**Kick-off: low tape-guided tugger**

We need a battery vehicle that follows magnetic floor tape in one direction, drives under a parked cart, couples to it and tows it away. The customer supplies transport lines to machine builders. Its integrators write the routes and its fitters do the service, so the complete drive must come out as one unit with ordinary tools. Plan for 300 a year.

**Towing**
- A 500 kg cart on its own wheels, 2% rolling resistance, level floor, at least 35 m/min.
- 24 V supply and 200 W of traction power.
- An 8 h shift, towing half the time.
- 1,000 N horizontally at the coupling in an emergency stop.

**The cart, which is fixed**
- Its underside is 300 mm above the floor.
- Two guide rails reach down to 260 mm, with inner faces 450 mm apart. Below them, 550 mm is free between the cart's wheels.
- On the centreline the underside has a slot, 34 mm along the travel and 50 mm across. The coupling must enter it by at least 15 mm, and must do no harm if it misses.

**Vehicle and floor**
- At most 1,650 mm long and 170 kg.
- Tape 30 or 50 mm wide, in curves of 800 mm radius.
- Dips of 8 mm under the driven wheels without loss of grip. On a level floor, keep 20 mm of clearance.
- Dry indoor halls.

**Safety and service**
- Detect an obstacle 2.5 m ahead and stop. Stop on contact at the nose and front flanks. Neither stop may depend on the route program.
- With a flat battery, people must be able to push the vehicle away.
- One person must be able to draw the battery pack out at the tail without carrying it.

Layout, processes and suppliers are open.

## Design

## What the cart asks of the wheels

I assume a 150 kg vehicle. Cart and vehicle roll with (500 + 150) × 9.81 × 0.02 = 128 N. Two 100 W gearmotors give 9.5 Nm at each 150 mm wheel, so 2 × 9.5 / 0.075 = 253 N. The other 125 N accelerates the train at 0.19 m/s². Speed is 3,000 / 30 × 17/20 = 85 rpm, or 40 m/min.

## Fitting under 300 mm, between the rails

The deck lies at 272 mm. Eight nylon rollers at its edges reach 286 mm high and 436 mm wide, which leaves 7 mm to each rail. The body is 408 mm wide, and 416 over the screws of its arch plates. Only the contact edges are wider than the rollers, 496 mm, and they lie far below the rails.

| Question | Chosen | Alternative and why it loses |
|---|---|---|
| Steering | Driven pair on a free swivel, fixed rear wheels 663 mm behind | Two wheels fixed in the frame, 340 mm apart: opposed, they turn the train with 127 × 0.34 = 43 Nm and pull nothing. The swivelled pair can give 253 × 0.663 = 168 Nm |
| Steering by motor | Difference in wheel speed | One steered wheel under an upright motor: 150 + 134 = 284 mm, but the deck's underside is at 269 |
| Power to the wheels | Motors fore and aft of the axle, short chains | Motors in line with the axle: 2 × 134 + 2 × 40 + a 40 mm shaft = 388 mm; its corners sweep 208 mm, and the walls are 200 mm away |
| Grip | Spring-loaded drive | Rigid drive: an 8 mm dip takes its load away |
| Coupling | Springs raise a pin, a crank lowers it | Crank pushes up: 3 Nm on 25 mm is 120 N, and more near dead centre, against a cart whose slot was missed |
| Pushing by hand | Raise the drive | Brake release: people still turn the motors through 35:1 |

## A drive that swivels, slides and rocks

A 40 mm shaft turns and slides in two PTFE-lined bushes, 88 mm between centres. The spring in its bore has 11.45 N/mm and is pressed from 238 to 186 mm: 595 N. With the wheels 10 mm down in a dip, 481 N remain. The hanging unit's weight adds 186 N, and friction in the bushes takes off up to 83 N. With friction of 0.5 at the floor, the 584 N left still grip with 292 N, above the rated pull.

A 250 N pull at the floor loads the bushes with about 540 and 290 N. At friction of 0.1 they resist sliding with 83 N, so the spring still moves the drive. The axle rocks ±3° on a pin, so both tyres stay down.

The spring pulls the 8 mm drive bridge upward. Its bending moment is 297 × 131 mm = 39 Nm. At the middle, 141 mm of width is left: 26 MPa.

The swivel turns ±90°, ended by a lug on rubber sleeves. An 800 mm curve needs asin(663/800) = 56°. An angle sensor's long pinion stays in mesh while the drive slides.

## One lift for flat batteries

A worm gearmotor turns a crank of 17.5 mm throw under a disc on the shaft, and raises the wheels 25 mm. The spring then gives 882 N, and the hanging unit, about 19 kg, adds 186 N. Without friction, the torque can't exceed 1,068 × 0.0175 = 18.7 Nm; the motor gives 25. The follower presses 41 mm off the axis, and bush friction from that adds about a tenth. The worm holds the drive up. A hexagon on the motor's tail is wound through a hole in the side wall when there is no power.

The follower presses the disc with roughly 600 MPa in line contact, so the disc is 450 HB wear steel.

## A pin that may miss

The 30 mm pin rises 50 mm to z = 323, so 21 mm of full diameter enters the slot. The slot's 50 mm width accepts the 7 mm of play at the rails. Along the travel it leaves only 2 mm each side, so the vehicle must creep until the sprung pin finds it; at what speed is still to be worked out. Two springs lift with 43 to 75 N in all; if the slot isn't there, the pin waits against the cart. Lowering takes 75 × 0.025 = 1.9 Nm of the motor's 3.

With 1,000 N at its tip, 54 mm above the bronze bearing, the pin sees 54,000 / 2,651 = 20 MPa. The 8 mm pin bridge twists with 34 Nm in each arm, 68 mm wide: about 25 MPa.

## Pieces at 300 a year

This volume suits laser cutting, bending and turning. Moulding is kept for the tyre, which must bond to its rim.

| Pieces | Material | Process | What it asks of the shape |
|---|---|---|---|
| Side plates, bulkheads, caster plate, deck | S235, 3 to 8 mm | Laser; all but the deck welded | Flat parts; frame threads tapped after welding |
| Battery tray, strap, guides, fascia, arch plates | DC01, 2 mm | Laser, most bent | Inner radius of one thickness |
| Drive bridge, cheeks, cross plates, pin bridge | S235, 8 and 12 mm | Laser, drill, tap | Thick enough for threads |
| Lift disc | Wear steel 450 HB | Laser, drill | No threads |
| Swivel shaft | C45 | Turn, mill, harden, grind | Relief for the grinding wheel |
| Stub axles | 42CrMo4 | Turn, drill | Flange and journal in one |
| Cranks, sprockets, hubs, sleeve | C45 | Turn or mill | Fits cut in one set-up |
| Roller posts and caps, pin flange | 11SMnPb30 | Turn | Bar work |
| Tow pin, guide rods | Hardened shaft steel | Saw, tap; chamfer the pin | Stock diameter |
| Lift housing, handles | Aluminium 6061-T6 | Mill | Outline from one side |
| Sensor end plates | Aluminium 5052-H32 | Laser | Non-magnetic beside the tape |
| Guide rollers; tyres | PA6; TPU | Turn; overmould | Bearing lip; grooved rim |
| Edge rails; edge profiles | Aluminium 6063-T6; EPDM | Sawn extrusions | Constant section |
| Plug clip; pads and liners | PA12; foam | Print; die-cut | No tool; flat strips |

Bought parts include gearmotors, chains, bearings, followers, castors, batteries, scanner, sensors, controls and contactors.

## Stops and leads

The emergency stop, scanner and three contact edges act on a safety relay. It drops two contactors in series, which cut the motor drivers and let the spring brakes close, whatever the controller does.

Six leads cross the swivel in one 18 mm sleeve. Its U rolls on a walled tray ahead of the shaft, clear of the tyres. The drive unit's harness ends in three round plugs of different sizes, so none fits another's socket.

## Building it and taking it apart

Weld, tap and coat the frame, then fit castors and sockets. The drive is built on the bench; four long screws draw its spring down and let it off again. It enters from below on six M8 bolts. Two plates then close the wheel arches, and the pin unit follows. Electrics, nose and lid come next, then the battery pack from the tail, and last the deck and rollers. For service the frame is raised, and the drive comes out by the same bolts and plugs.

Left open, each arch would give feet and hands a way 280 mm wide and 132 mm high to a driven wheel. A 2 mm plate on four M4 screws closes it down to the skirt; the hub screws are reached only with it off.

Drawn out about 500 mm, both batteries stand clear of the doorway. The tray's tail is let down 26 mm onto a castor.

## Check against the brief

| Target | Verdict |
|---|---|
| 500 kg at 35 m/min | Met by calculation: 253 N against 128, 40 m/min |
| 24 V, 200 W | Met: two 100 W motors on 24 V |
| 8 h, towing half the time | To be tested: an estimated 130 W × 8 h = 1,040 of 1,680 Wh |
| 1,000 N at the coupling | Met by calculation: 20 MPa in the pin; 25 in its bridge, which yields in shear at 136 |
| Cart's height, rails and wheels | Met: 286 high, 436 over rollers, 496 at the edges |
| Slot entry of 15 mm, harmless miss | Depth and miss met: 21 mm, at most 75 N; finding the slot to be tested |
| 1,650 mm, 170 kg | Length met: 1,493 mm; mass to be tested, 150 kg is an estimate |
| Tape; 800 mm curves | Steering angle met, 56 of 90°; tape reading at 25 mm to be tested |
| 8 mm dips; 20 mm clearance on a level floor | Met: 10 mm of droop, 292 N of grip against 253; 25 mm. In a dip the drive hangs up to 8 mm lower |
| Obstacle at 2.5 m; contact stops | Detection met: 3 m scanner, three edges, hard-wired; contact at the front corners missed, see the second weak spot; stopping distance to be tested; protection of people in the lane missed, see the first weak spot |
| Pushing with a flat battery | Met: wheels wound up 25 mm, then 29 N; a coupled cart moves along, at 128 N, as the pin has no hand release |
| Battery out, drive out as a unit | Drive met: six M8 bolts, three plugs, frame raised about 250 mm. Battery open, see the last weak spot |
| 300 a year; dry halls | Met; no dust or water rating is claimed |

I accept these weak spots, but not the first two, which must change before release, nor the last, which is open; the model still has the plain scanner and lacks the speed monitor:
- The scanner is a plain obstacle scanner, not a rated safety device. The contact edge has a 13.5 mm hollow, far less than the stopping distance, so the integrator's risk assessment must cover people in the lane. A safety laser scanner of performance level d with the same 3 m reach must take its place, its protective field longer than the tested stopping distance and as wide as the cart; where that field narrows to enter a cart, the vehicle must creep slowly enough to stop within the edge's hollow, and a safety-rated speed monitor, not the route program, must drop the contactors if it runs faster. The scanner's fit under the chin, 81 mm above the shelf, and the creep speed are still to be tested; where the monitor takes its speed signals from, and its place among the electrics, have still to be worked out.
- The front edge senses 350 of the nose's 496 mm. The outer 73 mm on each side meet only end caps, which don't switch; a sensing edge must run round the corners.
- Towing without a pause, a charge lasts an estimated 5.5 h.
- The brakes have no release; moving by hand always means raising the drive.
- To let the pack down or return it, someone bears its tail over 26 mm with roughly 180 N. Unless the buyer allows that, the castor needs a jack.

design.py (build123d, millimetres) builds the pieces and their assembly, and ends with product, the parts list, where each made piece names the folder of its shop programs. Its other words: bodies: what moves as one, the first standing still; joins: how the copies of a body hold; joints: a tree, each at 0 in the pose drawn; stops: copies that meet at the end of a range; couples: gears, screws, belts and cables; followers: pushed along until they touch; rolls: how it runs on the floor; springs: their two ends; cables: drawn only; order: each copy with the way it comes from, and how far; show: about six seconds of the product at work; along: threaded on before the wire is fixed; pushed: stays until it is moved on; yearly: how many are made in a year; spec: the ratings, loads, sizes and flows of such a product; drives: what moves each axis. Part 1 of 5:

FILE: design.py
"""Lurking magnetic-guided tugger: one-way, 500 kg towed, 24 V, 2 x 100 W. The nose points to -y; the bumper face is y = 0."""

from functools import cache
from math import acos, asin, atan2, cos, degrees, pi, radians, sin, tan

from build123d import *


# ---------------------------------------------------------------- sizes

SIDES = (-1, 1)


def pair(x, y):
    return [(-x, y), (x, y)]


def grid(x, y, middle=(0, 0)):
    return [(middle[0] + i * x, middle[1] + j * y) for i in SIDES for j in SIDES]


def polar(radius, angle):
    return radius * cos(radians(angle)), radius * sin(radians(angle))


def circle_of(diameter, count, start=45):
    return [polar(diameter / 2, start + k * 360 / count) for k in range(count)]


# ISO metric threads and screws
PITCH = {3: 0.5, 4: 0.7, 5: 0.8, 6: 1.0, 8: 1.25, 10: 1.5}
CLEAR = {3: 3.4, 4: 4.5, 5: 5.5, 6: 6.6, 8: 9, 10: 11}
SUNK_HEAD = 2.24  # ISO 10642, times the thread's diameter
CLINCH_HOLE, CLINCH_BODY = {3: 4.2, 4: 5.4, 5: 6.4, 6: 8.7}, {3: (6.3, 1.5), 4: (7.9, 2), 5: (8.7, 2), 6: (11, 4)}  # self-clinching nuts

# Body
LENGTH, WIDTH, HEIGHT = 1493, 496, 286
HALF = 200  # to the inner face of a side plate
WALL, SHEET, THIN, PLATE = 4, 3, 2, 8
SKIRT_Z, SHELF_Z, CHIN_Z, CONSOLE_Z, DECK_Z = 26, 57, 138, 240, 272
SHELF_Y, FASCIA_Y, WALL_Y, STEP_Y, DECK_Y, TAIL_Y = 27, 45, 153, 392, 409, 1478
FACET_X, FACET_ANGLE = 82, 25
FACET_SLOPE = tan(radians(FACET_ANGLE))
CORNER_Y = FASCIA_Y + (HALF - FACET_X) * FACET_SLOPE
SEAM, STEP_SEAM = 0.5, 1  # round the loose covers; at each end of the step behind the console
UNDER_DECK, UNDER_CONSOLE, UNDER_SHELF = DECK_Z - SHEET, CONSOLE_Z - SHEET, SHELF_Z - SHEET
FINGER_D, FINGER_YS = 30, (616, 1200)
DECK_SCREW_Y = 1458
ARCH_Z, ARCH_TOP, ARCH_FOOT = 158, 105, 140  # opening beside the drive wheels
ARCH_LAP, ARCH_SCREWS = 20, pair(145, 45) + pair(105, 168)  # of the plate that closes it; along from the swivel axis, and up
BULKHEAD_YS, TAIL_FRAME_YS = (538, 942), (1340, TAIL_Y - WALL)
LEDGE_W, LEDGE_T = 25, 10
LEDGE_X, LEDGE_Z = HALF - LEDGE_W / 2, UNDER_DECK - LEDGE_T
TRUNK_X, TRUNK_Z, GROMMET_HOLE = 167, 228, 32  # cable ways along both walls
HARNESS_SOCKETS = pair(TRUNK_X, 180) + [(TRUNK_X, 140)]  # the drive unit's signals, power, and brakes with lift
HARNESS_SHELLS = (27, 22, 17)  # three sizes, so that no plug enters another's socket
DOOR_HALF, DOOR_Z, DOOR_SCREWS = 135.5, 258, grid(144, 80, (0, 140))  # battery way
FLOOR_Z = SKIRT_Z + 8  # the nuts under the battery floor stay above the skirt's edge

# Guide rollers
ROLLER_D, ROLLER_X, ROLLER_YS = 50, 193, (419, 785, 1177, LENGTH - 25)
ROLLER_GAP = 1
ROLLER_H = HEIGHT - DECK_Z - ROLLER_GAP
ROLLER_SEAT, ROLLER_RACE = 25.92, 8  # 6000 bearing, pressed 0.08 into the nylon
ROLLER_LIP = ROLLER_RACE + 1.5  # the lip lies between the bearing and the cap, so that the roller can't creep off
ROLLER_PROFILE = [(ROLLER_SEAT / 2, 0, 0.5), (ROLLER_D / 2, 0, -2), (ROLLER_D / 2, ROLLER_H, -3), (12, ROLLER_H, 0.5), (12, ROLLER_LIP),
                  (10, ROLLER_LIP), (10, ROLLER_RACE), (ROLLER_SEAT / 2, ROLLER_RACE)]
ROLLER_POST_L = ROLLER_GAP + ROLLER_RACE - 0.2  # the cap clamps the inner ring, not the post
ROLLER_POST_PROFILE = [(3.2, 0), (7, 0), (7, ROLLER_GAP), (4.99, ROLLER_GAP), (4.99, ROLLER_POST_L, 0.4), (3.2, ROLLER_POST_L)]
ROLLER_CAP_T, ROLLER_SINK = 4, SUNK_HEAD * 6 / 2
ROLLER_CAP_PROFILE = [(CLEAR[6] / 2, 0), (7, 0, 0.3), (7, 2), (11.5, 2), (11.5, ROLLER_CAP_T, 0.3), (ROLLER_SINK, ROLLER_CAP_T),
                      (CLEAR[6] / 2, ROLLER_CAP_T - ROLLER_SINK + CLEAR[6] / 2)]

# Nose
LAMP_X, LAMP_Z, LAMP_D = 144, 192, 54
PANEL_HOLE = 22.3  # IEC 60947-5-1 mounting hole
PILOT_HOLE, SHELF_DRAIN = (61, 229), (-103, 92)
FASCIA_SCREWS, FASCIA_PLAY = [(128, 160), (128, 218)], 0.3  # the returns spring out by the play as they are screwed up
SOUNDERS, INLETS = pair(165, 107), pair(63, 126)  # the inlets: the scanner's socket and the charging lead's gland
SCANNER_Y, SCANNER_HALF = 92, 54
SCANNER_FEET, SCANNER_EARS = pair(30, 70), pair(21, 15)  # along the scanner's side; out from its middle, or up
PLUG_Y, PLUG_Z, PLUG_NECK, PLUG_COLLAR, CLIP_X, CLIP_W = 103, 78, 17, 3.5, 117, 24
CLIP_SCREWS = [(CLIP_X + CLIP_W / 2, PLUG_Y + s * 11) for s in SIDES]
EDGE_Z, EDGE_DEPTH, EDGE_L, CAP_L, SIDE_EDGE_Y = 40, WIDTH / 2 - HALF - WALL, 350, 24, 54
RAIL_DEPTH, RAIL_HALF, RAIL_WALL, RAIL_SCREWS = 13, 13, 2, (25, 175, 325)
STRIP_Y, STRIP_END, EDGE_LEAD = EDGE_DEPTH - 9.5, 0.5, EDGE_L + 10  # the switch strip, right behind the nose; where its lead turns in
CRUSH_YS = RAIL_DEPTH + 3, STRIP_Y - 5  # the hollow that gives way once the strip has switched
SHELF_BOLT_YS, LEAD_HOLE = (64, 100, 136), 12  # the hole passes a lead's plug

# Console
LID_HALF, LID_FRONT, LID_REAR, LID_NOSE, LID_GAP = 187, 67, 370, 78, 0.8
LID_Z = CONSOLE_Z - THIN
LID_SCREWS = pair(180, 130) + pair(68, 74) + pair(180, 363)
LID_ANGLE = 100
HINGE_X, HINGE_Y, HINGE_RISE, HINGE_SCREW = 137, LID_REAR + LID_GAP / 2, 3.5, (13, 11)
HANDLE_Y, HANDLE_FOOT, HANDLE_W, HANDLE_H = 88, 46, 14, 30
GUARD_Z, GUARD_HALF, GUARD_NOSE, GUARD_FRONT, GUARD_REAR = 250, 175, 96, 104, 321
GUARD_POSTS = pair(166, 310) + pair(166, 150) + pair(110, 121)
BUTTONS = pair(65, 183) + [(-65, 135), (0, 135), (65, 135)]
STOP_AT, SELECTOR_AT, SCREEN_AT, PORT_AT = (-131, 177), (119, 184), (0, 259), (140, 283)
SCREEN_BEZEL, SCREEN_CUTOUT = (128, 102), (119, 93)  # 4.3 inch panel
PORT_BODY = (18, 26)
VENTS, VENT_SIZE = [(-129.5, 283), (-129.5, 305)], (56, 5)
FOAM_T, FOAM_GAP = 5, 3.5  # squeezed by 30 %
GASKET_X, GASKET_Y, GASKET_L = 180.5, 248, 212
LID_LEDGE_Z, LID_LEDGE_W = LID_Z - SHEET - FOAM_GAP - SHEET, 26
STAY_X, STAY_R = LID_HALF - 15, 45  # each stay's screw comes up under a lid ledge
STAY_SWING = polar(STAY_R, 180 + degrees(asin((CONSOLE_Z + HINGE_RISE - LID_LEDGE_Z + 2) / STAY_R)) + LID_ANGLE)
STAY_SCREW = (HINGE_Y + STAY_SWING[0], CONSOLE_Z + HINGE_RISE + STAY_SWING[1])
LACING_D, LACING_AT = 6, (330, 219)  # the bar between the stays, to which the lid's cables are tied

# Support wheels
CASTER_X, CASTER_Y, CASTER_H, CASTER_D, CASTER_TRAIL, CASTER_HOLES = 130, 282, 100, 75, 26, (26, 26)
REAR_X, REAR_Y, REAR_H, REAR_D, REAR_HOLES = 168, 1405, 128, 100, (22, 38)
CASTER_BOLTS = [p for s in SIDES for p in grid(*CASTER_HOLES, (s * CASTER_X, CASTER_Y))]
REAR_BOLTS = [p for s in SIDES for p in grid(*REAR_HOLES, (s * REAR_X, REAR_Y))]
READER_SCREWS, READER_T = grid(30, 30, (0, CASTER_Y)), 23
SPACER_L = 40
SPACER_PROFILE = [(3.3, 0), (7, 0, 0.5), (7, SPACER_L, 0.5), (3.3, SPACER_L)]

# The pin's worm gearmotor and crank, and the KR19 follower of both cranks
WORM_OUT, WORM_FOOT, WORM_HOLES = 68, 24, grid(22, 16, (0, 24))
CRANK_T, CRANK_GAP, CRANK_HUB, CRANK_EYE, CRANK_BORE = 20, 2, 14, 10, 12
CRANK_KEY, CRANK_KEYWAY = 4, 7.8  # DIN 6885
FOLLOWER_D, FOLLOWER_THREAD = 19, 10
FOLLOWER_SEAT = (8.02, CRANK_T - FOLLOWER_THREAD + 0.3)  # for the plain part of the stud: diameter, depth

# Tow pin
PIN_Y, PIN_D, PIN_STROKE, PIN_TOP, PIN_THREAD = 462, 30, 50, DECK_Z + 1, 16
FLANGE_D, FLANGE_T, FLANGE_BORE, FLANGE_SCREWS = 76, 6, 37, circle_of(60, 4)  # LMF30 hole circle
WIPER_D, WIPER_T = 40, 4  # shut in under the flange's lip
FLANGE_PROFILE = [(WIPER_D / 2, 0, 0.5), (FLANGE_D / 2, 0, 0.5), (FLANGE_D / 2, FLANGE_T, 0.8), (FLANGE_BORE / 2, FLANGE_T, 0.5),
                  (FLANGE_BORE / 2, WIPER_T), (WIPER_D / 2, WIPER_T)]
PIN_BRIDGE_Z, PIN_BRIDGE_BOLTS = LEDGE_Z - PLATE, grid(LEDGE_X, 20)
PIN_CRANK_Z = PIN_BRIDGE_Z - SPACER_L - WORM_FOOT
BLOCK_T, BLOCK_SEAT, BLOCK_SIDE = 15, 5, 20
BLOCK_Z = PIN_CRANK_Z - PIN_STROKE / 2 - FOLLOWER_D / 2 - BLOCK_T
PIN_Z = BLOCK_Z + BLOCK_T - BLOCK_SEAT
PIN_L = PIN_TOP - PIN_Z
PIN_PROFILE = [(0, 0), (PIN_D / 2 - 0.01, 0, 1), (PIN_D / 2 - 0.01, PIN_L, 2), (0, PIN_L)]
ROD_D, ROD_L, RODS = 10, 185, [(0, -46), (0, 46)]
PIN_FOOT_Z = PIN_BRIDGE_Z - ROD_L
PIN_SPRING = dict(wire=1.2, outer=14, active_coils=32, free_length=190, fitted_length=BLOCK_Z - PIN_FOOT_Z)  # 21 N up, 37 N down
PIN_MOTOR_SCREWS = [(WORM_OUT + v, u) for u, v in WORM_HOLES]
SWITCH_GAP, SWITCH_REACH, SWITCH_FEET = 1, 22, (30, 43)  # set by its two nuts; from its face to the bracket
PIN_SWITCH_X = -BLOCK_SIDE - SWITCH_GAP - SWITCH_REACH
PIN_SWITCH_DROPS = [PIN_BRIDGE_Z - BLOCK_Z - BLOCK_T / 2 - rise for rise in (0, PIN_STROKE)]

# Swivel, suspension and lift, about the swivel axis
DRIVE_Y, DROOP, LIFT, STEER, ROCK = 742, 10, 25, 90, 3
BRIDGE_Z, BRIDGE_FRONT, BRIDGE_REAR = 184, -110, 126
BRIDGE_TOP = BRIDGE_Z + PLATE
BRIDGE_BOLT_YS = (-90, 8, 106)
SWIVEL_HOLE, DRIVERS = (-82, -10), pair(135, -45)
LIFT_THROW, LIFT_AXIS, LIFT_FACE = (DROOP + LIFT) / 2, 27, 92  # the crank's axis above the bridge; the motor's flange behind the swivel
LIFT_CRANK_Z, LIFT_MOTOR_SCREWS, LIFT_PILOT = BRIDGE_TOP + LIFT_AXIS, grid(27, 21), 40
WORM_AXIS, WINDING_HOLE = (9, -33), 20  # without power, a socket through this hole winds the lift up by the hexagon on its motor's tail
WINDING_AT = (DRIVE_Y + LIFT_FACE - WORM_AXIS[1], LIFT_CRANK_Z + WORM_AXIS[0])
HOUSING_HALF, HOUSING_TOP, HOUSING_T, HOUSING_FOOT = 49, 31, 24, 41
HOUSING_SCREWS = pair(HOUSING_FOOT, LIFT_FACE - HOUSING_T / 2)
JOURNAL_D, LIFT_SEAT, LIFT_RACE = 25, 46.98, (HOUSING_T - 16, HOUSING_T)  # 3005 double-row bearing, 25 x 47 x 16, in 47 N7
LIFT_BORE, LIFT_KEY, LIFT_KEYWAY, LIFT_KEY_SPAN = 14, 5, 9.3, (10, 35)  # DIN 6885
WEB_D, WEB, FOLLOWER_WASHER = 56, (HOUSING_T + 1, HOUSING_T + 17), 4  # the washer sets the follower in under the disc
LIFT_GROOVE = (23.9, LIFT_RACE[0] - 1.3, 1.3)  # DIN 471 groove: diameter, start, width
LIFT_CRANK_PROFILE = [(LIFT_BORE / 2, 4, 0.5), (JOURNAL_D / 2, 4, 0.5), (JOURNAL_D / 2, HOUSING_T), (15, HOUSING_T), (15, WEB[0]),
                      (WEB_D / 2, WEB[0], 0.5), (WEB_D / 2, WEB[1], 0.5), (LIFT_BORE / 2, WEB[1], 0.5)]
TARGET_Y, TARGET_H = 56.5, 5  # a screw head on the crank's rim passes one switch at each dead centre
LIFT_SWITCH_X = WEB_D / 2 + TARGET_H + SWITCH_GAP + SWITCH_REACH
DISC_D, DISC_T, LUG_W, LUG_REACH = 94, 6, 20, 68
DISC_Z = LIFT_CRANK_Z - LIFT_THROW + FOLLOWER_D / 2 + DROOP
GEAR_MODULE, GEAR_TEETH, PINION_TEETH, BACKLASH, GEAR_T = 1, 98, 18, 0.1, 1.5  # the gear on the disc slides along the angle sensor's pinion
GEAR_Z, ANGLE_BEARING = DISC_Z + DISC_T, 135
ANGLE_AT = polar(GEAR_MODULE * (GEAR_TEETH + PINION_TEETH) / 2, ANGLE_BEARING)
ANGLE_D, ANGLE_H, ANGLE_EAR, ANGLE_SHAFT, ANGLE_FLAT = 25, 14, 19, 6, 2.5
ANGLE_SCREWS = [(ANGLE_AT[0], ANGLE_AT[1] + s * ANGLE_EAR) for s in SIDES]
PINION_Z, PINION_L, PINION_HUB, PINION_BORE = BRIDGE_TOP + ANGLE_H + 1, 49, 8, 12  # its teeth are longer than the drive's whole stroke
PINION_R = GEAR_MODULE * (PINION_TEETH + 2) / 2
PINION_PROFILE = [(ANGLE_SHAFT / 2, 0), (7, 0, 0.3), (7, PINION_HUB), (PINION_R, PINION_HUB, 0.5), (PINION_R, PINION_L, 1), (0, PINION_L),
                  (0, PINION_BORE + 1.8), (ANGLE_SHAFT / 2, PINION_BORE)]
HEAD_D, HEAD_T, SPIGOT_D, DISC_SCREWS = 60, 9, 36, circle_of(50, 4)  # the shaft's head, to which the disc is screwed
SLEEVE_D, SLEEVE_Z, SLEEVE_FLANGE, SLEEVE_SCREWS = 54, 88, 84, circle_of(70, 4)
SLEEVE_L, SLEEVE_SEAT = DISC_Z - HEAD_T - DROOP - SLEEVE_Z, BRIDGE_Z - SLEEVE_Z
BUSH_D, BUSH_L, SEAL_D = 44, 20, 48  # ISO 3547 bushes in 44 H7, one at each end, and a wiper below
BUSH_ZS = (SLEEVE_Z + WIPER_T + 1, SLEEVE_Z + SLEEVE_L - BUSH_L - 1)
SLEEVE_PROFILE = [(SEAL_D / 2, 0, 0.5), (SLEEVE_D / 2, 0, 0.8), (SLEEVE_D / 2, SLEEVE_SEAT - PLATE), (SLEEVE_FLANGE / 2, SLEEVE_SEAT - PLATE, 0.5),
                  (SLEEVE_FLANGE / 2, SLEEVE_SEAT, 0.5), (SLEEVE_D / 2, SLEEVE_SEAT), (SLEEVE_D / 2, SLEEVE_L, 0.8), (BUSH_D / 2, SLEEVE_L, 0.8),
                  (BUSH_D / 2, WIPER_T, 0.8), (SEAL_D / 2, WIPER_T)]
SHAFT_D, SHAFT_Z, SHAFT_TOP, SHAFT_BORE, SPRING_Z = 39.95, 27, GEAR_Z + GEAR_T + 0.5, 32, 66  # 40 f7
SHAFT_L, SHAFT_NECK = SHAFT_TOP - SHAFT_Z, DISC_Z - HEAD_T - SHAFT_Z
TONGUE_W, TONGUE_L, ROCK_Z, CENTRE_HOLE = 30, 32, 41, 4
SHAFT_RELIEF = (39, SHAFT_NECK - 3, 3)  # for the grinding wheel: diameter, start, width
SHAFT_PROFILE = [(0, 0), (SHAFT_D / 2, 0, 1), (SHAFT_D / 2, SHAFT_NECK), (HEAD_D / 2, SHAFT_NECK, 0.5), (HEAD_D / 2, SHAFT_NECK + HEAD_T, 0.5),
                 (SPIGOT_D / 2, SHAFT_NECK + HEAD_T), (SPIGOT_D / 2, SHAFT_L, 0.4), (SHAFT_BORE / 2, SHAFT_L, 0.4),
                 (SHAFT_BORE / 2, SPRING_Z - SHAFT_Z), (0, SPRING_Z - SHAFT_Z)]
TOP_Z, TOP_T, THRUST_D, THRUST_POCKET = 258, 10, 35, 7  # 51104: 20 x 35 x 10
THRUST_Z = TOP_Z + THRUST_POCKET - 10
SEAT_T = 3
SEAT_PROFILE = [(0, -23), (10, -23, 2), (10, -SEAT_T), (15, -SEAT_T), (15, 0), (9.99, 0), (9.99, 3, 0.5), (0, 3)]
PRELOAD_SPRING = dict(wire=4.5, outer=30, active_coils=22, free_length=238, fitted_length=THRUST_Z - SEAT_T - SPRING_Z)  # 595 N as fitted
POST_D, POST_L, BUFFER_D = 18, TOP_Z - BRIDGE_TOP, 26
POST_THREAD, POST_FOOT = 18, 14  # M8 above and M10 below; between them is room for the long screws that draw the spring down
POST_PROFILE = [(0, 0), (POST_D / 2, 0, 0.5), (POST_D / 2, POST_L, 0.5), (0, POST_L)]
POSTS = pair(62, (LUG_W + BUFFER_D) / 2) + pair(50, -68)

# Traction, along the axle from its middle
WHEEL_D, WHEEL_W, WHEEL_X, RIM_D, RIM_T = 150, 40, 124, 136, 5
AXLE_Z = WHEEL_D / 2
AXLE_D, AXLE_FOOT, AXLE_SHOULDER, COLLAR_D, AXLE_END = 64, 60, 66, 26, 140  # two flanged stubs
BEARING_X, BEARING_END = WHEEL_X - 12, WHEEL_X + 12  # two 6004 side by side
AXLE_GROOVE = (19, BEARING_END, 1.3)  # DIN 471 groove: diameter, start, width
AXLE_PROFILE = [(0, AXLE_FOOT), (AXLE_D / 2, AXLE_FOOT, 0.5), (AXLE_D / 2, AXLE_SHOULDER, 0.5), (COLLAR_D / 2 - 0.02, AXLE_SHOULDER),
                (COLLAR_D / 2 - 0.02, BEARING_X, 0.5), (9.995, BEARING_X), (9.995, AXLE_END, 1), (0, AXLE_END)]
CHEEK_HALF, CHEEK_H, END_SCREW_Z = 153, 92, 30
CHEEK_OUT, CHEEK_TOP = AXLE_SHOULDER + PLATE, CHEEK_H / 2 + 4
CROSS_T, CROSS_Y, CROSS_GAP, CROSS_TOP = 12, TONGUE_W / 2 + 0.2, 36, AXLE_Z + CHEEK_TOP + 1  # a plate each side of the tongue, cut out for the sleeve
SHOULDER_REACH = (SHAFT_D ** 2 / 4 - CROSS_Y ** 2) ** 0.5  # the tongue's shoulders meet the cut-out's floor, and so end the rock
CROSS_FLOOR = ROCK_Z + (SHAFT_Z + TONGUE_L - ROCK_Z) * cos(radians(ROCK)) - SHOULDER_REACH * sin(radians(ROCK))
CHEEK_SCREW_Z = 14
CHEEK_SCREWS = grid(CROSS_Y + CROSS_T / 2, CHEEK_SCREW_Z)
ROCK_PIN, ROCK_PIN_END, ROCK_GROOVE = 12, 32, (9, CROSS_Y + CROSS_T + 0.8, 1.15)  # DIN 6799 groove: diameter, start, width
ROCK_PIN_PROFILE = [(0, -ROCK_PIN_END), (ROCK_PIN / 2 - 0.01, -ROCK_PIN_END, 0.8), (ROCK_PIN / 2 - 0.01, ROCK_PIN_END, 0.8), (0, ROCK_PIN_END)]
PAN_T, PAN_HALF, PAN_L, PAN_H, PAN_HOLE = 1.5, 98, 200, 22, 72  # the cable tray, whose walls keep the drive's loop of cables from the tyres
PAN_TOP, PAN_SCREW_X, PAN_TIE_YS = CROSS_TOP + PAN_T, 48, (-80, -10, 50)
PAN_SCREWS = grid(PAN_SCREW_X, CROSS_Y + CROSS_T / 2)
# The drive's six leads cross the swivel in a sleeve, clipped to the tray and to the bridge. Its U rolls round the front of the swivel as the drive steers.
BUNDLE_D, P_CLIP_W, P_CLIP_FOOT = 18, 12, 18
BUNDLE_RISE = BUNDLE_D / 2 + 2
TRAY_CLIP, LOOP_X, LOOP_R, LOOP_HEADING = (-31, -138), 10, 42, 140
CLIP_TO_HOLE, RISE_R = 28, 25
BRIDGE_CLIP = [at - back for at, back in zip(SWIVEL_HOLE, polar(CLIP_TO_HOLE, LOOP_HEADING))]
CLIP_FEET = [(TRAY_CLIP[0], TRAY_CLIP[1] + P_CLIP_FOOT), tuple(at + aside for at, aside in zip(BRIDGE_CLIP, polar(P_CLIP_FOOT, LOOP_HEADING + 90)))]
MOTOR_Y, MOTOR_HOLES, MOTOR_SLOT = -83.2, circle_of(104, 4), (1, 5)  # 90 mm gearhead flange; 36 links of chain; the slots' way in and out
OUTLET_AT, OUTLET_TOP = (-60, -118), 22  # the box beside a gear motor's brake, from whose top its leads come
CHAIN_PITCH, CHAIN_ROLLER, CHAIN_LINKS, CHAIN_X, TOOTH_W = 9.525, 6.35, 36, 90.5, 5.3  # ISO 606, 06B-1
CHAIN_PIN, CHAIN_W, CHAIN_CLIP = 3.28, 13.5, 3.3  # the connecting link's clip may lie on either side
MOTOR_TEETH, WHEEL_TEETH, GEARHEAD = 17, 20, 30
TOOTH_IN, TOOTH_OUT = CHAIN_X - TOOTH_W / 2, CHAIN_X + TOOTH_W / 2
MOTOR_SHAFT, MOTOR_KEY, MOTOR_KEYWAY, MOTOR_KEY_SPAN, MOTOR_SET_X = 15, 5, 9.8, (9, 27), 82  # DIN 6885
HUB_SCREWS, HUB_HOLES, HUB_HOLE_D = circle_of(64, 4), circle_of(102, 8, 22.5), 11
HUB_IN, HUB_OUT = WHEEL_X - WHEEL_W / 2, WHEEL_X + WHEEL_W / 2
HUB_WEB, HUB_BORE, HUB_PILOT, RIM_IN = (BEARING_END - 2, BEARING_END + 4), 36, 78, RIM_D / 2 - RIM_T
HUB_SEAT = 41.98  # 42 N7
HUB_PROFILE = [(HUB_BORE / 2, BEARING_END, 0.5), (HUB_PILOT / 2 + 0.03, BEARING_END), (HUB_PILOT / 2 + 0.03, HUB_WEB[0], 0.5), (RIM_IN, HUB_WEB[0]),
               (RIM_IN, HUB_IN, 0.5), (RIM_D / 2, HUB_IN), (RIM_D / 2, HUB_OUT), (RIM_IN, HUB_OUT, 0.5), (RIM_IN, HUB_WEB[1]),
               (HUB_BORE / 2, HUB_WEB[1], 0.5)]
RIM_GROOVES = [(RIM_D - 1.6, WHEEL_X - 2 + along, 4) for along in (-12, 0, 12)]  # they key the tread: diameter, start, width
TYRE_PROFILE = [(RIM_D / 2, HUB_IN), (AXLE_Z - 0.2, HUB_IN + 1, -3), (AXLE_Z, WHEEL_X), (AXLE_Z - 0.2, HUB_OUT - 1, -3), (RIM_D / 2, HUB_OUT)]
CHAIN_GUARD_T, CHAIN_GUARD_HALF, CHAIN_GUARD_END, CHAIN_GUARD_H = 1.5, 46, 38, HUB_IN - 1 - CHEEK_OUT
GUARD_SCREWS, GUARD_END_SCREWS = [(7 - CHEEK_HALF, s * 13) for s in SIDES], [(CHAIN_GUARD_END + 11, s * 40) for s in SIDES]
SENSOR_SCREWS = pair(55, -12)


def pitch_radius(teeth):
    return CHAIN_PITCH / 2 / sin(pi / teeth)


def tip_radius(teeth):
    return round(pitch_radius(teeth) + 1.7, 1)


MOTOR_SPROCKET_PROFILE = [(MOTOR_SHAFT / 2, CHEEK_OUT, 0.5), (16, CHEEK_OUT, 0.5), (16, TOOTH_IN), (tip_radius(MOTOR_TEETH), TOOTH_IN, 1),
                          (tip_radius(MOTOR_TEETH), TOOTH_OUT, 1), (MOTOR_SHAFT / 2, TOOTH_OUT, 0.5)]
SPOOL_FLANGE = BEARING_END - 10  # the wheel sprocket is the hub that runs on the bearings; the wheel is screwed to its flange
NECK = (50, TOOTH_OUT, SPOOL_FLANGE - TOOTH_OUT)  # groove that lets the chain's plates pass: diameter, start, width
WHEEL_SPROCKET_PROFILE = [(HUB_BORE / 2, TOOTH_IN, 0.5), (tip_radius(WHEEL_TEETH), TOOTH_IN, 1), (tip_radius(WHEEL_TEETH), SPOOL_FLANGE),
                          (HUB_PILOT / 2, SPOOL_FLANGE, 0.5), (HUB_PILOT / 2, BEARING_END, 0.5), (HUB_SEAT / 2, BEARING_END, 0.8),
                          (HUB_SEAT / 2, BEARING_X), (HUB_BORE / 2, BEARING_X)]

# Battery
BATTERY, BATTERY_Z = (260, 168, 208), FLOOR_Z + THIN  # each size may be 2 more or less
PAD_T, PAD_GAP, PAD_L = 10, 7, 150  # foam on all sides of the blocks takes that up
LINER_T = 3
STRAP_Y0, STRAP_FOOT, STRAP_W = 996, 22, 40
BATTERY_YS = [STRAP_Y0 + PAD_GAP + BATTERY[1] / 2 + k * (BATTERY[1] + PAD_GAP) for k in (0, 1)]
STRAP_Y1 = STRAP_Y0 + 2 * BATTERY[1] + 3 * PAD_GAP
STRAP_Z, STRAP_STUDS = BATTERY_Z + BATTERY[2] + PAD_GAP, [(0, STRAP_Y0 - 14), (0, STRAP_Y1 + 14)]
TRAY_HALF, TRAY_Y0, TRAY_Y1, TRAY_SIDE, TRAY_END = DOOR_HALF - 1.5, 950, 1430, 40, 56
TRAY_SCREWS = pair(45, 1400)  # reached through the door
GUIDE_H, GUIDE_YS = 24, (BULKHEAD_YS[1] + WALL, TAIL_FRAME_YS[1])  # the rails beside the tray, flush with the doorway
TRAY_STOP, STOP_WAY = (TRAY_Y0 + 19, FLOOR_Z + 31), (147, 80)  # a screw in each wall meets the tail frame; its way through the rear frame
TRAY_CASTOR_H, TRAY_CASTOR_D, TRAY_CASTOR_W = 24, 40, 20  # on the tray's rear wall, no lower than the skirt; the drawn tray's tail is let down on it
TRAY_CASTOR_Z = SKIRT_Z + TRAY_CASTOR_D / 2
TRAY_CASTOR_SCREWS, TRAY_HANDLE = pair(26, TRAY_CASTOR_Z + 1), (0, 79)
CORNER_LEG, CORNER_H = 36, 34  # welded angles tie that wall to the side walls
BATTERY_POLES, POLE_D, POLE_H, POLE_THREAD, SHOULDER_H = pair(100, 50), 16, 6, 12, 16  # minus, plus; M6 inserts
POLE_TOP = BATTERY[2] - SHOULDER_H + POLE_H
LUG_T, LUG_L, LUG_RISE, FUSE_END = 1.2, 20, 3.3, 76
ISOLATOR_AT, ISOLATOR_HALF, ISOLATOR_HOLES, ISOLATOR_MATE = (95, 108), 24, pair(9.5, -8), 16  # 50 A connector on the tray's rear wall
ISOLATOR_SCREWS = [(ISOLATOR_AT[0] + x, ISOLATOR_AT[1] + z) for x, z in ISOLATOR_HOLES]

# Electrics
PANEL_Z, PANEL_SCREWS = CASTER_H + PLATE + 10, pair(160, 200) + pair(160, 335)
PANEL_TOP = PANEL_Z + THIN
BOARD_AT, BOARD_SIZE, BOARD_HOLES, BOARD_T, BOARD_Z = (0, 203), (110, 70), grid(50, 30), 1.6, PANEL_Z + 10
BOARD_TERMINALS = {"pin motor": (11, 27), "lift motor": (33, 27), "brakes": (-22, 28), "supply": (7, -27), "inputs": (-24, -27),
                   "brake supply": (-48, 9), "lift enable": (38, -28)}
MODULE_SIZES = {"PLC": (130, 90, 75), "Safety relay": (68, 45, 80), "Contactor": (58, 45, 57), "Converter": (70, 55, 30),
                "Terminal block": (70, 34, 28), "Motor driver": (96, 62, 28), "Charging relay": (48, 32, 36)}
MODULES = {"PLC-1": (-76, 299, 0), "Safety relay-1": (27, 299, 90), "Contactor-1": (77, 299, 90), "Contactor-2": (126, 299, 90),
           "Converter-1": (-106, 203, 0), "Terminal block-1": (106, 219, 0), "Charging relay-1": (115, 183, 0)}
WAY_PITCH, LEAD_PLUG_H, LEAD_PLUG_NOSE = 8, 6, 4
ROUND_PLUG_L, HARNESS_BACK, INLET_BACK = 38, 14, 10
ROW_PLUGS = {"PLC output plug": ("PLC", -1), "PLC input plug": ("PLC", 1),  # one plug takes all the leads along one side of a unit
             "Relay output plug": ("Safety relay", -1), "Relay input plug": ("Safety relay", 1),
             "Converter input plug": ("Converter", -1), "Converter output plug": ("Converter", 1),
             "Branch plug": ("Terminal block", -1), "Power plug": ("Terminal block", 1),
             "Driver supply plug": ("Motor driver", -1), "Driver motor plug": ("Motor driver", 1)}
ROW_CODES = {row: 4 + 2 * k for k, row in enumerate(ROW_PLUGS.values())}  # each has its two coding ribs at another distance from the middle


def module_feet(kind, x, y, angle):
    reach = polar(MODULE_SIZES[kind][0] / 2 + 5.5, angle)
    return [(x + s * reach[0], y + s * reach[1]) for s in SIDES]


MODULE_SCREWS = [p for name, place in MODULES.items() for p in module_feet(name[:-2], *place)]
DRIVER_SCREWS = [p for x, y in DRIVERS for p in module_feet("Motor driver", x, y, 90)]

# ---------------------------------------------------------------- features

CUT = Mode.SUBTRACT
FRONT = Plane((0, 0, 0), (1, 0, 0), (0, -1, 0))  # x across, z up, facing the nose
UP, DOWN, LEFT, RIGHT, AHEAD, ASTERN = (0, 0, 1), (0, 0, -1), (-1, 0, 0), (1, 0, 0), (0, -1, 0), (0, 1, 0)


def facing(point, way):
    return Location(Plane(point, z_dir=way))


def outline(*corners):
    """A closed outline. A third number breaks that corner: a chamfer if positive, a radius if negative."""
    with BuildSketch() as sketch:
        Polygon(*[corner[:2] for corner in corners], align=None)
        for x, y, size in (corner for corner in corners if len(corner) > 2):
            vertex = sketch.vertices().sort_by_distance((x, y, 0))[0]
            chamfer(vertex, size) if size > 0 else fillet(vertex, -size)
    face = sketch.face()
    return face if face.normal_at().Z > 0 else -face


def mirrored(*corners):
    """An outline that is symmetric about x = 0, from its right half."""
    return outline(*corners, *[(-x, *rest) for x, *rest in corners[::-1]])


def oblong(x0, x1, y0, y1, radius=0):
    return outline(*[(*corner, -radius) if radius else corner for corner in ((x0, y0), (x1, y0), (x1, y1), (x0, y1))])


def bent(thickness, *path, radius=None):
    """The section of a bent sheet, whose metal lies to the left of the path. The inner radius is one thickness."""
    radius = radius or thickness
    ways = [atan2(b[1] - a[1], b[0] - a[0]) for a, b in zip(path, path[1:])]
    near, far = [], []
    for (x, y), before, after in zip(path, ways[:1] + ways, ways + ways[-1:]):
        turn = (after - before + pi) % (2 * pi) - pi
        dx, dy = polar(thickness / cos(turn / 2), degrees(before + turn / 2) + 90)
        radii = [(-radius - thickness * (s * turn > 0),) if turn else () for s in (1, -1)]
        near.append((x, y, *radii[0]))
        far.append((x + dx, y + dy, *radii[1]))
    return outline(*near, *far[::-1])


def pad(face, start, end, plane=Plane.XY, mode=Mode.ADD):
    extrude(plane.offset(start) * face, amount=end - start, dir=plane.z_dir, mode=mode)


def block(x0, x1, y0, y1, z0, z1, radius=0, mode=Mode.ADD):
    pad(oblong(x0, x1, y0, y1, radius), z0, z1, mode=mode)


def rounds(diameter, start, end, spots=((0, 0),), plane=Plane.XY, mode=Mode.ADD):
    with Locations(*[plane.location * Pos(*spot, (start + end) / 2) for spot in spots]):
        Cylinder(diameter / 2, abs(end - start), mode=mode)


def turned(profile, mode=Mode.ADD):
    revolve(Plane.XZ * outline(*profile), Axis.Z, mode=mode)


def groove(diameter, start, width):
    turned([(diameter / 2, start), (100, start), (100, start + width), (diameter / 2, start + width)], CUT)


def hexagon(across, z0, z1, mode=Mode.ADD):
    pad(outline(*circle_of(across / cos(pi / 6), 6, 0)), z0, z1, mode=mode)


def circles(diameter, spots):
    with Locations(*spots):
        Circle(diameter / 2, mode=CUT)


def windows(width, height, spots, radius=1):
    with Locations(*spots):
        RectangleRounded(width, height, radius, mode=CUT)


def slots(length, width, spots, angle=0):
    with Locations(*spots):
        SlotOverall(length, width, rotation=angle, mode=CUT)


def countersunk(thread, z, spots):
    with Locations(*[(*spot, z) for spot in spots]):
        CounterSinkHole(CLEAR[thread] / 2, SUNK_HEAD * thread / 2, counter_sink_angle=90)


def tapped(thread, depth, places):
    """Blind tapped holes, drilled three pitches past the thread."""
    core, floor = (thread - PITCH[thread]) / 2, -depth - 3 * PITCH[thread]
    with BuildPart() as hole:
        turned([(0, 1), (thread / 2, 1), (thread / 2, -depth), (core, -depth), (core, floor), (0, floor - core * tan(radians(31)))])
    with Locations(*places):
        add(hole.part, mode=CUT)


def facets(half, nose, front, rear, radius=0):
    """The three-facet outline of the nose and of everything that lies on it."""
    corners = [(nose, front), (half, front + (half - nose) * FACET_SLOPE), (half, rear)]
    return mirrored(*[(*corner, -radius) if radius else corner for corner in corners])


def facet_plane(side, x, z, behind=0):
    way = polar(1, side * FACET_ANGLE - 90)
    return Plane((side * x, FASCIA_Y + behind + (x - FACET_X) * FACET_SLOPE, z), z_dir=(*way, 0))


# ---------------------------------------------------------------- frame: MIG welded, the nose TIG welded and ground


def make_side_plate():
    with BuildPart() as plate:
        with BuildSketch(Plane.YZ):
            nose_y = SIDE_EDGE_Y - CAP_L
            add(outline((nose_y, SKIRT_Z), (DRIVE_Y - ARCH_FOOT, SKIRT_Z, -10), (DRIVE_Y - ARCH_TOP, ARCH_Z, -30), (DRIVE_Y + ARCH_TOP, ARCH_Z, -30),
                        (DRIVE_Y + ARCH_FOOT, SKIRT_Z, -10),
                        (TAIL_Y, SKIRT_Z), (TAIL_Y, DECK_Z), (STEP_Y, DECK_Z), (CORNER_Y, CONSOLE_Z), (CORNER_Y, CHIN_Z), (WALL_Y, CHIN_Z),
                        (WALL_Y, UNDER_SHELF), (nose_y, UNDER_SHELF)))
            circles(4, FASCIA_SCREWS + [(SIDE_EDGE_Y + along, EDGE_Z) for along in RAIL_SCREWS] + [(y, EDGE_Z) for y in SHELF_BOLT_YS])
            circles(LEAD_HOLE, [(SIDE_EDGE_Y + EDGE_LEAD, EDGE_Z)])  # lead of the safety edge
            circles(WINDING_HOLE, [WINDING_AT])
            circles(4, [(DRIVE_Y + along, z) for along, z in ARCH_SCREWS])
        extrude(amount=WALL)
    return plate.part


def make_front_wall():
    with BuildPart() as wall:
        with BuildSketch(FRONT):
            add(oblong(-HALF, HALF, UNDER_SHELF, CHIN_Z))
            circles(PANEL_HOLE, SOUNDERS)
            circles(12.5, INLETS)
        extrude(amount=-SHEET)
    return wall.part


def make_chin():
    with BuildPart() as chin:
        pad(facets(HALF, FACET_X, FASCIA_Y, WALL_Y + SHEET), 0, SHEET)
    return chin.part


def hinge_screws(leaf):
    return [(s * HINGE_X + t * HINGE_SCREW[0], HINGE_Y + leaf * HINGE_SCREW[1]) for s in SIDES for t in SIDES]


def make_nose_top():
    with BuildPart() as top:
        pad(bent(SHEET, (FASCIA_Y, UNDER_CONSOLE), (STEP_Y + SHEET, UNDER_CONSOLE), (STEP_Y + SHEET, UNDER_DECK), (DECK_Y, UNDER_DECK)), -HALF, HALF,
            Plane.YZ)
        pad(facets(HALF, FACET_X, FASCIA_Y, DECK_Y), 0, DECK_Z, mode=Mode.INTERSECT)
        pad(facets(LID_HALF + LID_GAP, LID_NOSE + LID_GAP / 4, LID_FRONT - LID_GAP, LID_REAR + LID_GAP, 3), 0, CONSOLE_Z, mode=CUT)
        rounds(3, 0, CONSOLE_Z, hinge_screws(1), mode=CUT)
        for side in SIDES:
            block(side * (HALF - STEP_SEAM), side * HALF, STEP_Y - 2 * SHEET, DECK_Y, 0, DECK_Z, mode=CUT)
    return top.part


def make_lid_ledge():
    with BuildPart() as ledge:
        block(-LID_LEDGE_W / 2, LID_LEDGE_W / 2, -GASKET_L / 2 - 2, GASKET_L / 2 + 2, 0, SHEET)
    return ledge.part


def make_caster_plate():
    with BuildPart() as plate:
        with BuildSketch():
            add(oblong(-HALF, HALF, 188, 346))
            circles(8, CASTER_BOLTS)
            circles(6, READER_SCREWS)
            circles(5, PANEL_SCREWS)
            windows(220, 32, [(0, 218)], 8)
        extrude(amount=PLATE)
    return plate.part


def cross_section(*foot):
    """The outline of a cross member, notched for the deck ledges."""
    return mirrored(*foot, (HALF, SKIRT_Z), (HALF, LEDGE_Z), (HALF - LEDGE_W, LEDGE_Z), (HALF - LEDGE_W, UNDER_DECK))


def make_bulkhead():
    with BuildPart() as wall:
        with BuildSketch(FRONT):
            add(cross_section())
            circles(GROMMET_HOLE, pair(TRUNK_X, TRUNK_Z))
            for shell, spot in zip(HARNESS_SHELLS, HARNESS_SOCKETS):
                circles(shell + 0.3, [spot])
            windows(120, 170, pair(72, 145), 20)
        extrude(amount=-WALL)
    return wall.part


def make_tail_frame():
    with BuildPart() as frame:
        with BuildSketch(FRONT):
            add(cross_section((DOOR_HALF, DOOR_Z, -6), (DOOR_HALF, SKIRT_Z)))
            circles(4, DOOR_SCREWS)
        extrude(amount=-WALL)
    return frame.part


def make_rear_frame():
    with BuildPart() as frame:
        with BuildSketch(FRONT):
            add(cross_section((DOOR_HALF, DOOR_Z, -6), (DOOR_HALF, STOP_WAY[1]), (*STOP_WAY, -3), (STOP_WAY[0], SKIRT_Z)))
            circles(GROMMET_HOLE, pair(TRUNK_X, TRUNK_Z))
        extrude(amount=-WALL)
    return frame.part


def make_battery_floor():
    tongue, castor_way = DOOR_HALF + THIN, TRAY_CASTOR_W / 2 + 4
    with BuildPart() as floor:
        with BuildSketch():
            add(mirrored((HALF, GUIDE_YS[0]), (HALF, TAIL_FRAME_YS[0]), (tongue, TAIL_FRAME_YS[0]), (tongue, GUIDE_YS[1]), (DOOR_HALF, GUIDE_YS[1]),
                         (DOOR_HALF, TAIL_Y), (castor_way, TAIL_Y, 6), (castor_way, TRAY_Y1, -4)))
            windows(170, 120, [(0, y) for y in BATTERY_YS], 20)
            circles(CLINCH_HOLE[6], TRAY_SCREWS)
        extrude(amount=SHEET)
    return floor.part


def make_tray_guide():
    with BuildPart() as guide:
        pad(oblong(*GUIDE_YS, 0, GUIDE_H), 0, THIN, Plane.YZ)
    return guide.part


def make_wheel_pad():
    with BuildPart() as plate:
        with BuildSketch():
            add(oblong(REAR_X - HALF + 3, HALF - REAR_X, TAIL_FRAME_YS[0] + WALL - REAR_Y, TAIL_FRAME_YS[1] - REAR_Y))
            circles(8, grid(*REAR_HOLES))
        extrude(amount=PLATE)
    return plate.part


DECK_LEDGE_YS, BRIDGE_LEDGE_YS = (DECK_Y + 1, TAIL_Y), (BRIDGE_FRONT, BRIDGE_REAR)


def make_deck_ledge():
    with BuildPart() as ledge:
        with BuildSketch():
            add(oblong(-LEDGE_W / 2, LEDGE_W / 2, *DECK_LEDGE_YS))
            circles(6, [(ROLLER_X - LEDGE_X, y) for y in ROLLER_YS])
            circles(8, [(0, PIN_Y + y) for x, y in PIN_BRIDGE_BOLTS if x > 0])
        extrude(amount=LEDGE_T / 2, both=True)
    return ledge.part


def make_bridge_ledge():
    with BuildPart() as ledge:
        with BuildSketch():
            add(oblong(-LEDGE_W / 2, LEDGE_W / 2, *BRIDGE_LEDGE_YS))
            circles(8, [(0, y) for y in BRIDGE_BOLT_YS])
        extrude(amount=LEDGE_T / 2, both=True)
    return ledge.part


def make_tail_ledge():
    with BuildPart() as ledge:
        with BuildSketch():
            Rectangle(2 * (HALF - LEDGE_W), LEDGE_W)
            circles(4, [(0, DECK_SCREW_Y - TAIL_FRAME_YS[1] + LEDGE_W / 2)])
        extrude(amount=LEDGE_T / 2, both=True)
    return ledge.part


# ---------------------------------------------------------------- covers and rollers

ROLLERS = [(s * ROLLER_X, y) for s in SIDES for y in ROLLER_YS]


def make_deck():
    with BuildPart() as deck:
        with BuildSketch():
            add(oblong(SEAM - HALF, HALF - SEAM, DECK_Y + SEAM, TAIL_Y, 1))
            circles(FLANGE_D + 4, [(0, PIN_Y)])
            circles(FINGER_D, [(0, y) for y in FINGER_YS])
            circles(CLEAR[6], ROLLERS)
        extrude(amount=SHEET)
        countersunk(4, SHEET, [(0, DECK_SCREW_Y)])
    return deck.part


def make_guide_roller():
    with BuildPart() as roller:
        turned(ROLLER_PROFILE)
    return roller.part


def make_roller_post():
    with BuildPart() as post:
        turned(ROLLER_POST_PROFILE)
    return post.part


def make_roller_cap():
    with BuildPart() as cap:
        turned(ROLLER_CAP_PROFILE)
    return cap.part


def make_fascia():
    inset, return_y = 0.4, FASCIA_SCREWS[0][0] + 10
    half = [(FACET_X, FASCIA_Y + inset), (HALF - FASCIA_PLAY, CORNER_Y + inset - FASCIA_PLAY * FACET_SLOPE), (HALF - FASCIA_PLAY, return_y)]
    with BuildPart() as fascia:
        pad(bent(THIN, *[(-x, y) for x, y in half[::-1]], *half), CHIN_Z + SHEET + inset, UNDER_CONSOLE - inset)
        for side in SIDES:
            rounds(PANEL_HOLE, -5, 5, plane=facet_plane(side, LAMP_X, LAMP_Z, inset), mode=CUT)
        rounds(4, -FASCIA_Y - 5, 0, [PILOT_HOLE], FRONT, CUT)
        rounds(CLEAR[4], -HALF, HALF, FASCIA_SCREWS, Plane.YZ, CUT)
    return fascia.part


def make_arch_plate():  # it keeps feet and hands from a drive wheel
    with BuildPart() as plate:
        with BuildSketch(Plane.YZ):
            add(mirrored((ARCH_FOOT + ARCH_LAP, SKIRT_Z, -5), (ARCH_TOP + ARCH_LAP, ARCH_Z + ARCH_LAP, -20)))
            circles(CLEAR[4], ARCH_SCREWS)
        extrude(amount=THIN)
    return plate.part


def make_battery_door():
    with BuildPart() as door:
        with BuildSketch(FRONT):
            add(oblong(-154, 154, SKIRT_Z + 2, DOOR_Z + 8, 6))
            circles(CLEAR[4], DOOR_SCREWS)
            slots(70, 5, [(x, z) for x in (-90, -10) for z in (190, 205, 220)])  # battery vents
            windows(90, 90, [(ISOLATOR_AT[0] - 10, ISOLATOR_AT[1] + 65)], 12)  # a hand reaches the battery plug here
        extrude(amount=-THIN)
    return door.part


# ---------------------------------------------------------------- shelf and safety edges

SCANNER_FOOT_SCREWS = [(s * out, SCANNER_Y + along) for s in SIDES for along, out in SCANNER_FEET]


def make_shelf():
    with BuildPart() as shelf:
        with BuildSketch():
            add(oblong(SEAM - HALF, HALF - SEAM, SHELF_Y, WALL_Y - SEAM, 1))
            circles(CLINCH_HOLE[5], SCANNER_FOOT_SCREWS)
            circles(CLEAR[3], CLIP_SCREWS + [SHELF_DRAIN])
        extrude(amount=SHEET)
    return shelf.part


def make_bumper_frame():
    half = HALF - SEAM
    with BuildPart() as frame:
        pad(bent(WALL, (-half, WALL_Y - 4), (-half, EDGE_DEPTH), (half, EDGE_DEPTH), (half, WALL_Y - 4)), SKIRT_Z, UNDER_SHELF)
        rounds(4, -60, 0, [(along - EDGE_L / 2, EDGE_Z) for along in RAIL_SCREWS], FRONT, CUT)
        rounds(LEAD_HOLE, -60, 0, [(EDGE_LEAD - EDGE_L / 2, EDGE_Z)], FRONT, CUT)
        rounds(CLEAR[4], -HALF, HALF, [(y, EDGE_Z) for y in SHELF_BOLT_YS], Plane.YZ, CUT)
        rounds(CLEAR[6], -HALF, HALF, [(SIDE_EDGE_Y + RAIL_SCREWS[0], EDGE_Z)], Plane.YZ, CUT)  # room for a rail screw's tip
    return frame.part


def rail_section():
    """x across the rail, y out from its back."""
    inner, lip = RAIL_HALF - RAIL_WALL, RAIL_DEPTH - 2
    return mirrored((RAIL_HALF, 0, -0.5), (RAIL_HALF, RAIL_DEPTH, -0.8), (6, RAIL_DEPTH, -0.5), (6, lip, -0.5), (inner, lip, -0.5),
                    (inner, RAIL_WALL, -0.5))

def edge_section():
    nose, back = RAIL_HALF, RAIL_DEPTH + 0.1
    with BuildSketch() as section:
        add(mirrored((10.7, 7.5, -0.5), (10.7, RAIL_DEPTH - 2, -0.8), (5.7, RAIL_DEPTH - 2), (5.7, back), (nose, back, -1),
                     (nose, EDGE_DEPTH - 1, 0.1 - nose)))
        add(oblong(3 - nose, nose - 3, *CRUSH_YS, 2), mode=CUT)
        windows(14.2, 5.1, [(0, STRIP_Y)])
    return section.face()


def make_edge_rail():
    with BuildPart() as rail:
        pad(rail_section(), 0, EDGE_L)
        rounds(CLEAR[4], -RAIL_WALL - 1, 1, [(0, along) for along in RAIL_SCREWS], FRONT, CUT)
        rounds(CLEAR[6], -RAIL_WALL - 1, 1, [(0, y - SIDE_EDGE_Y) for y in SHELF_BOLT_YS], FRONT, CUT)  # room for the shelf bolts' tips
    return rail.part


def make_edge_profile():
    with BuildPart() as rubber:
        pad(edge_section(), 0, EDGE_L)
    return rubber.part


def make_switch_strip():
    with BuildPart() as strip:
        block(-7, 7, STRIP_Y - 2.45, STRIP_Y + 2.45, STRIP_END, EDGE_L - STRIP_END, 1)
    return strip.part


def make_edge_cap():
    with BuildPart() as cap:
        pad(mirrored((RAIL_HALF + 0.8, 0.2, -5), (RAIL_HALF + 0.8, EDGE_DEPTH, -RAIL_HALF - 0.7)), 0, CAP_L)
        fillet(cap.faces().sort_by(Axis.Z)[-1].edges(), 3)
        block(3.1 - RAIL_HALF, RAIL_HALF - 3.1, CRUSH_YS[0] + 0.1, CRUSH_YS[1] - 0.1, -10, 0, 2)
        block(-3, 3, 0, STRIP_Y + 3, 0, 14, mode=CUT)  # way of the lead
    return cap.part


def make_scanner_bracket():
    with BuildPart() as bracket:
        pad(bent(THIN, (SCANNER_HALF, 26), (SCANNER_HALF, 0), (78, 0)), -40, 40, Plane.YZ)
        rounds(CLEAR[5], 0, THIN, SCANNER_FEET, mode=CUT)
        rounds(CLEAR[4], -SCANNER_HALF - THIN, -SCANNER_HALF, SCANNER_EARS, FRONT, CUT)
    return bracket.part


def make_plug_clip():
    rise, mouth = PLUG_Z - SHELF_Z, PLUG_NECK / 2 - 0.5
    with BuildPart() as clip:
        with BuildSketch(Plane.YZ):
            add(mirrored((19, 0), (19, 4, -1.5), (14.5, 12, -2), (10.7, 13.5, -2), (10.7, rise + 7.5, -0.6), (mouth + 1.4, rise + 7.5),
                         (mouth, rise + 4.5), (mouth, rise)))
            circles(PLUG_NECK, [(0, rise)])
        extrude(amount=CLIP_W)
        rounds(2.3, 0, 8, [(x - CLIP_X, y - PLUG_Y) for x, y in CLIP_SCREWS], mode=CUT)
    return clip.part


# ---------------------------------------------------------------- console

LID_HANDLE_SCREWS = pair(HANDLE_FOOT, HANDLE_Y)


def make_lid():
    with BuildPart() as lid:
        with BuildSketch():
            add(facets(LID_HALF, LID_NOSE, LID_FRONT, LID_REAR, 3))
            circles(PANEL_HOLE, BUTTONS + [STOP_AT, SELECTOR_AT])
            windows(*SCREEN_CUTOUT, [SCREEN_AT])
            windows(PORT_BODY[0] + 0.3, PORT_BODY[1] + 0.3, [PORT_AT])
            slots(*VENT_SIZE, VENTS)
            circles(CLEAR[3], LID_SCREWS + hinge_screws(-1))
            circles(CLEAR[4], LID_HANDLE_SCREWS)
            circles(7.1, GUARD_POSTS)
        extrude(amount=THIN)
    return lid.part


def make_lid_frame():
    with BuildPart() as frame:
        with BuildSketch():
            add(facets(LID_HALF - 1, LID_NOSE, LID_FRONT + 1, LID_REAR - 1, 3))
            add(facets(STAY_X, LID_NOSE + 20, LID_FRONT + 31, LID_REAR - 20, 8), mode=CUT)
            circles(3, LID_SCREWS + hinge_screws(-1))
            circles(CLINCH_HOLE[4], LID_HANDLE_SCREWS)
        extrude(amount=SHEET)
    return frame.part


def make_lid_stay():
    """A rib along the lid's side that ends in a hook behind the hinge."""
    y, z = STAY_SCREW
    with BuildPart() as stay:
        with BuildSketch(Plane.YZ):
            add(outline((140, LID_Z), (140, LID_Z - 6, -2), (300, z + 14, -20), (335, z - 9, -20), (y + 9, z - 9, -8), (y + 9, z + 9, -8),
                        (340, z + 12, -10), (340, LID_Z)))
            circles(4, [STAY_SCREW])
            circles(LACING_D + 0.2, [LACING_AT])
        extrude(amount=WALL)
    return stay.part


def make_lacing_bar():
    with BuildPart() as bar:
        rounds(LACING_D, -STAY_X, STAY_X)
    return bar.part


def make_guard_plate():
    with BuildPart() as guard:
        with BuildSketch():
            add(facets(GUARD_HALF, GUARD_NOSE, GUARD_FRONT, GUARD_REAR, 5))
            circles(33, BUTTONS + [SELECTOR_AT])
            circles(44, [STOP_AT])
            windows(130, 96, [(SCREEN_AT[0], SCREEN_AT[1] + 2)])
            windows(26, 50, [PORT_AT])
            slots(*VENT_SIZE, VENTS)
            circles(CLEAR[4], GUARD_POSTS)
        extrude(amount=THIN)
    return guard.part


def make_lid_gasket():
    with BuildPart() as gasket:
        block(-5.5, 5.5, -GASKET_L / 2, GASKET_L / 2, 0, FOAM_T)
    return gasket.part


def handle_section():
    toe = HANDLE_FOOT + 11
    right = [(25, HANDLE_H - 7, -4), (31, 0), (toe, 0), (toe, 5, -2), (36, 5, -3.5), (30, HANDLE_H, -7)]
    return mirrored(*right)


def make_handle():
    with BuildPart() as handle:
        pad(handle_section(), -HANDLE_W / 2, HANDLE_W / 2, FRONT)
        rounds(CLEAR[4], 0, 5, pair(HANDLE_FOOT, 0), mode=CUT)
    return handle.part


# ---------------------------------------------------------------- tow pin


def make_pin_flange():
    with BuildPart() as flange:
        turned(FLANGE_PROFILE)
        countersunk(5, FLANGE_T, FLANGE_SCREWS)
    return flange.part


def make_tow_pin():
    with BuildPart() as pin:
        turned(PIN_PROFILE)
        tapped(8, PIN_THREAD, [facing((0, 0, 0), DOWN)])
    return pin.part
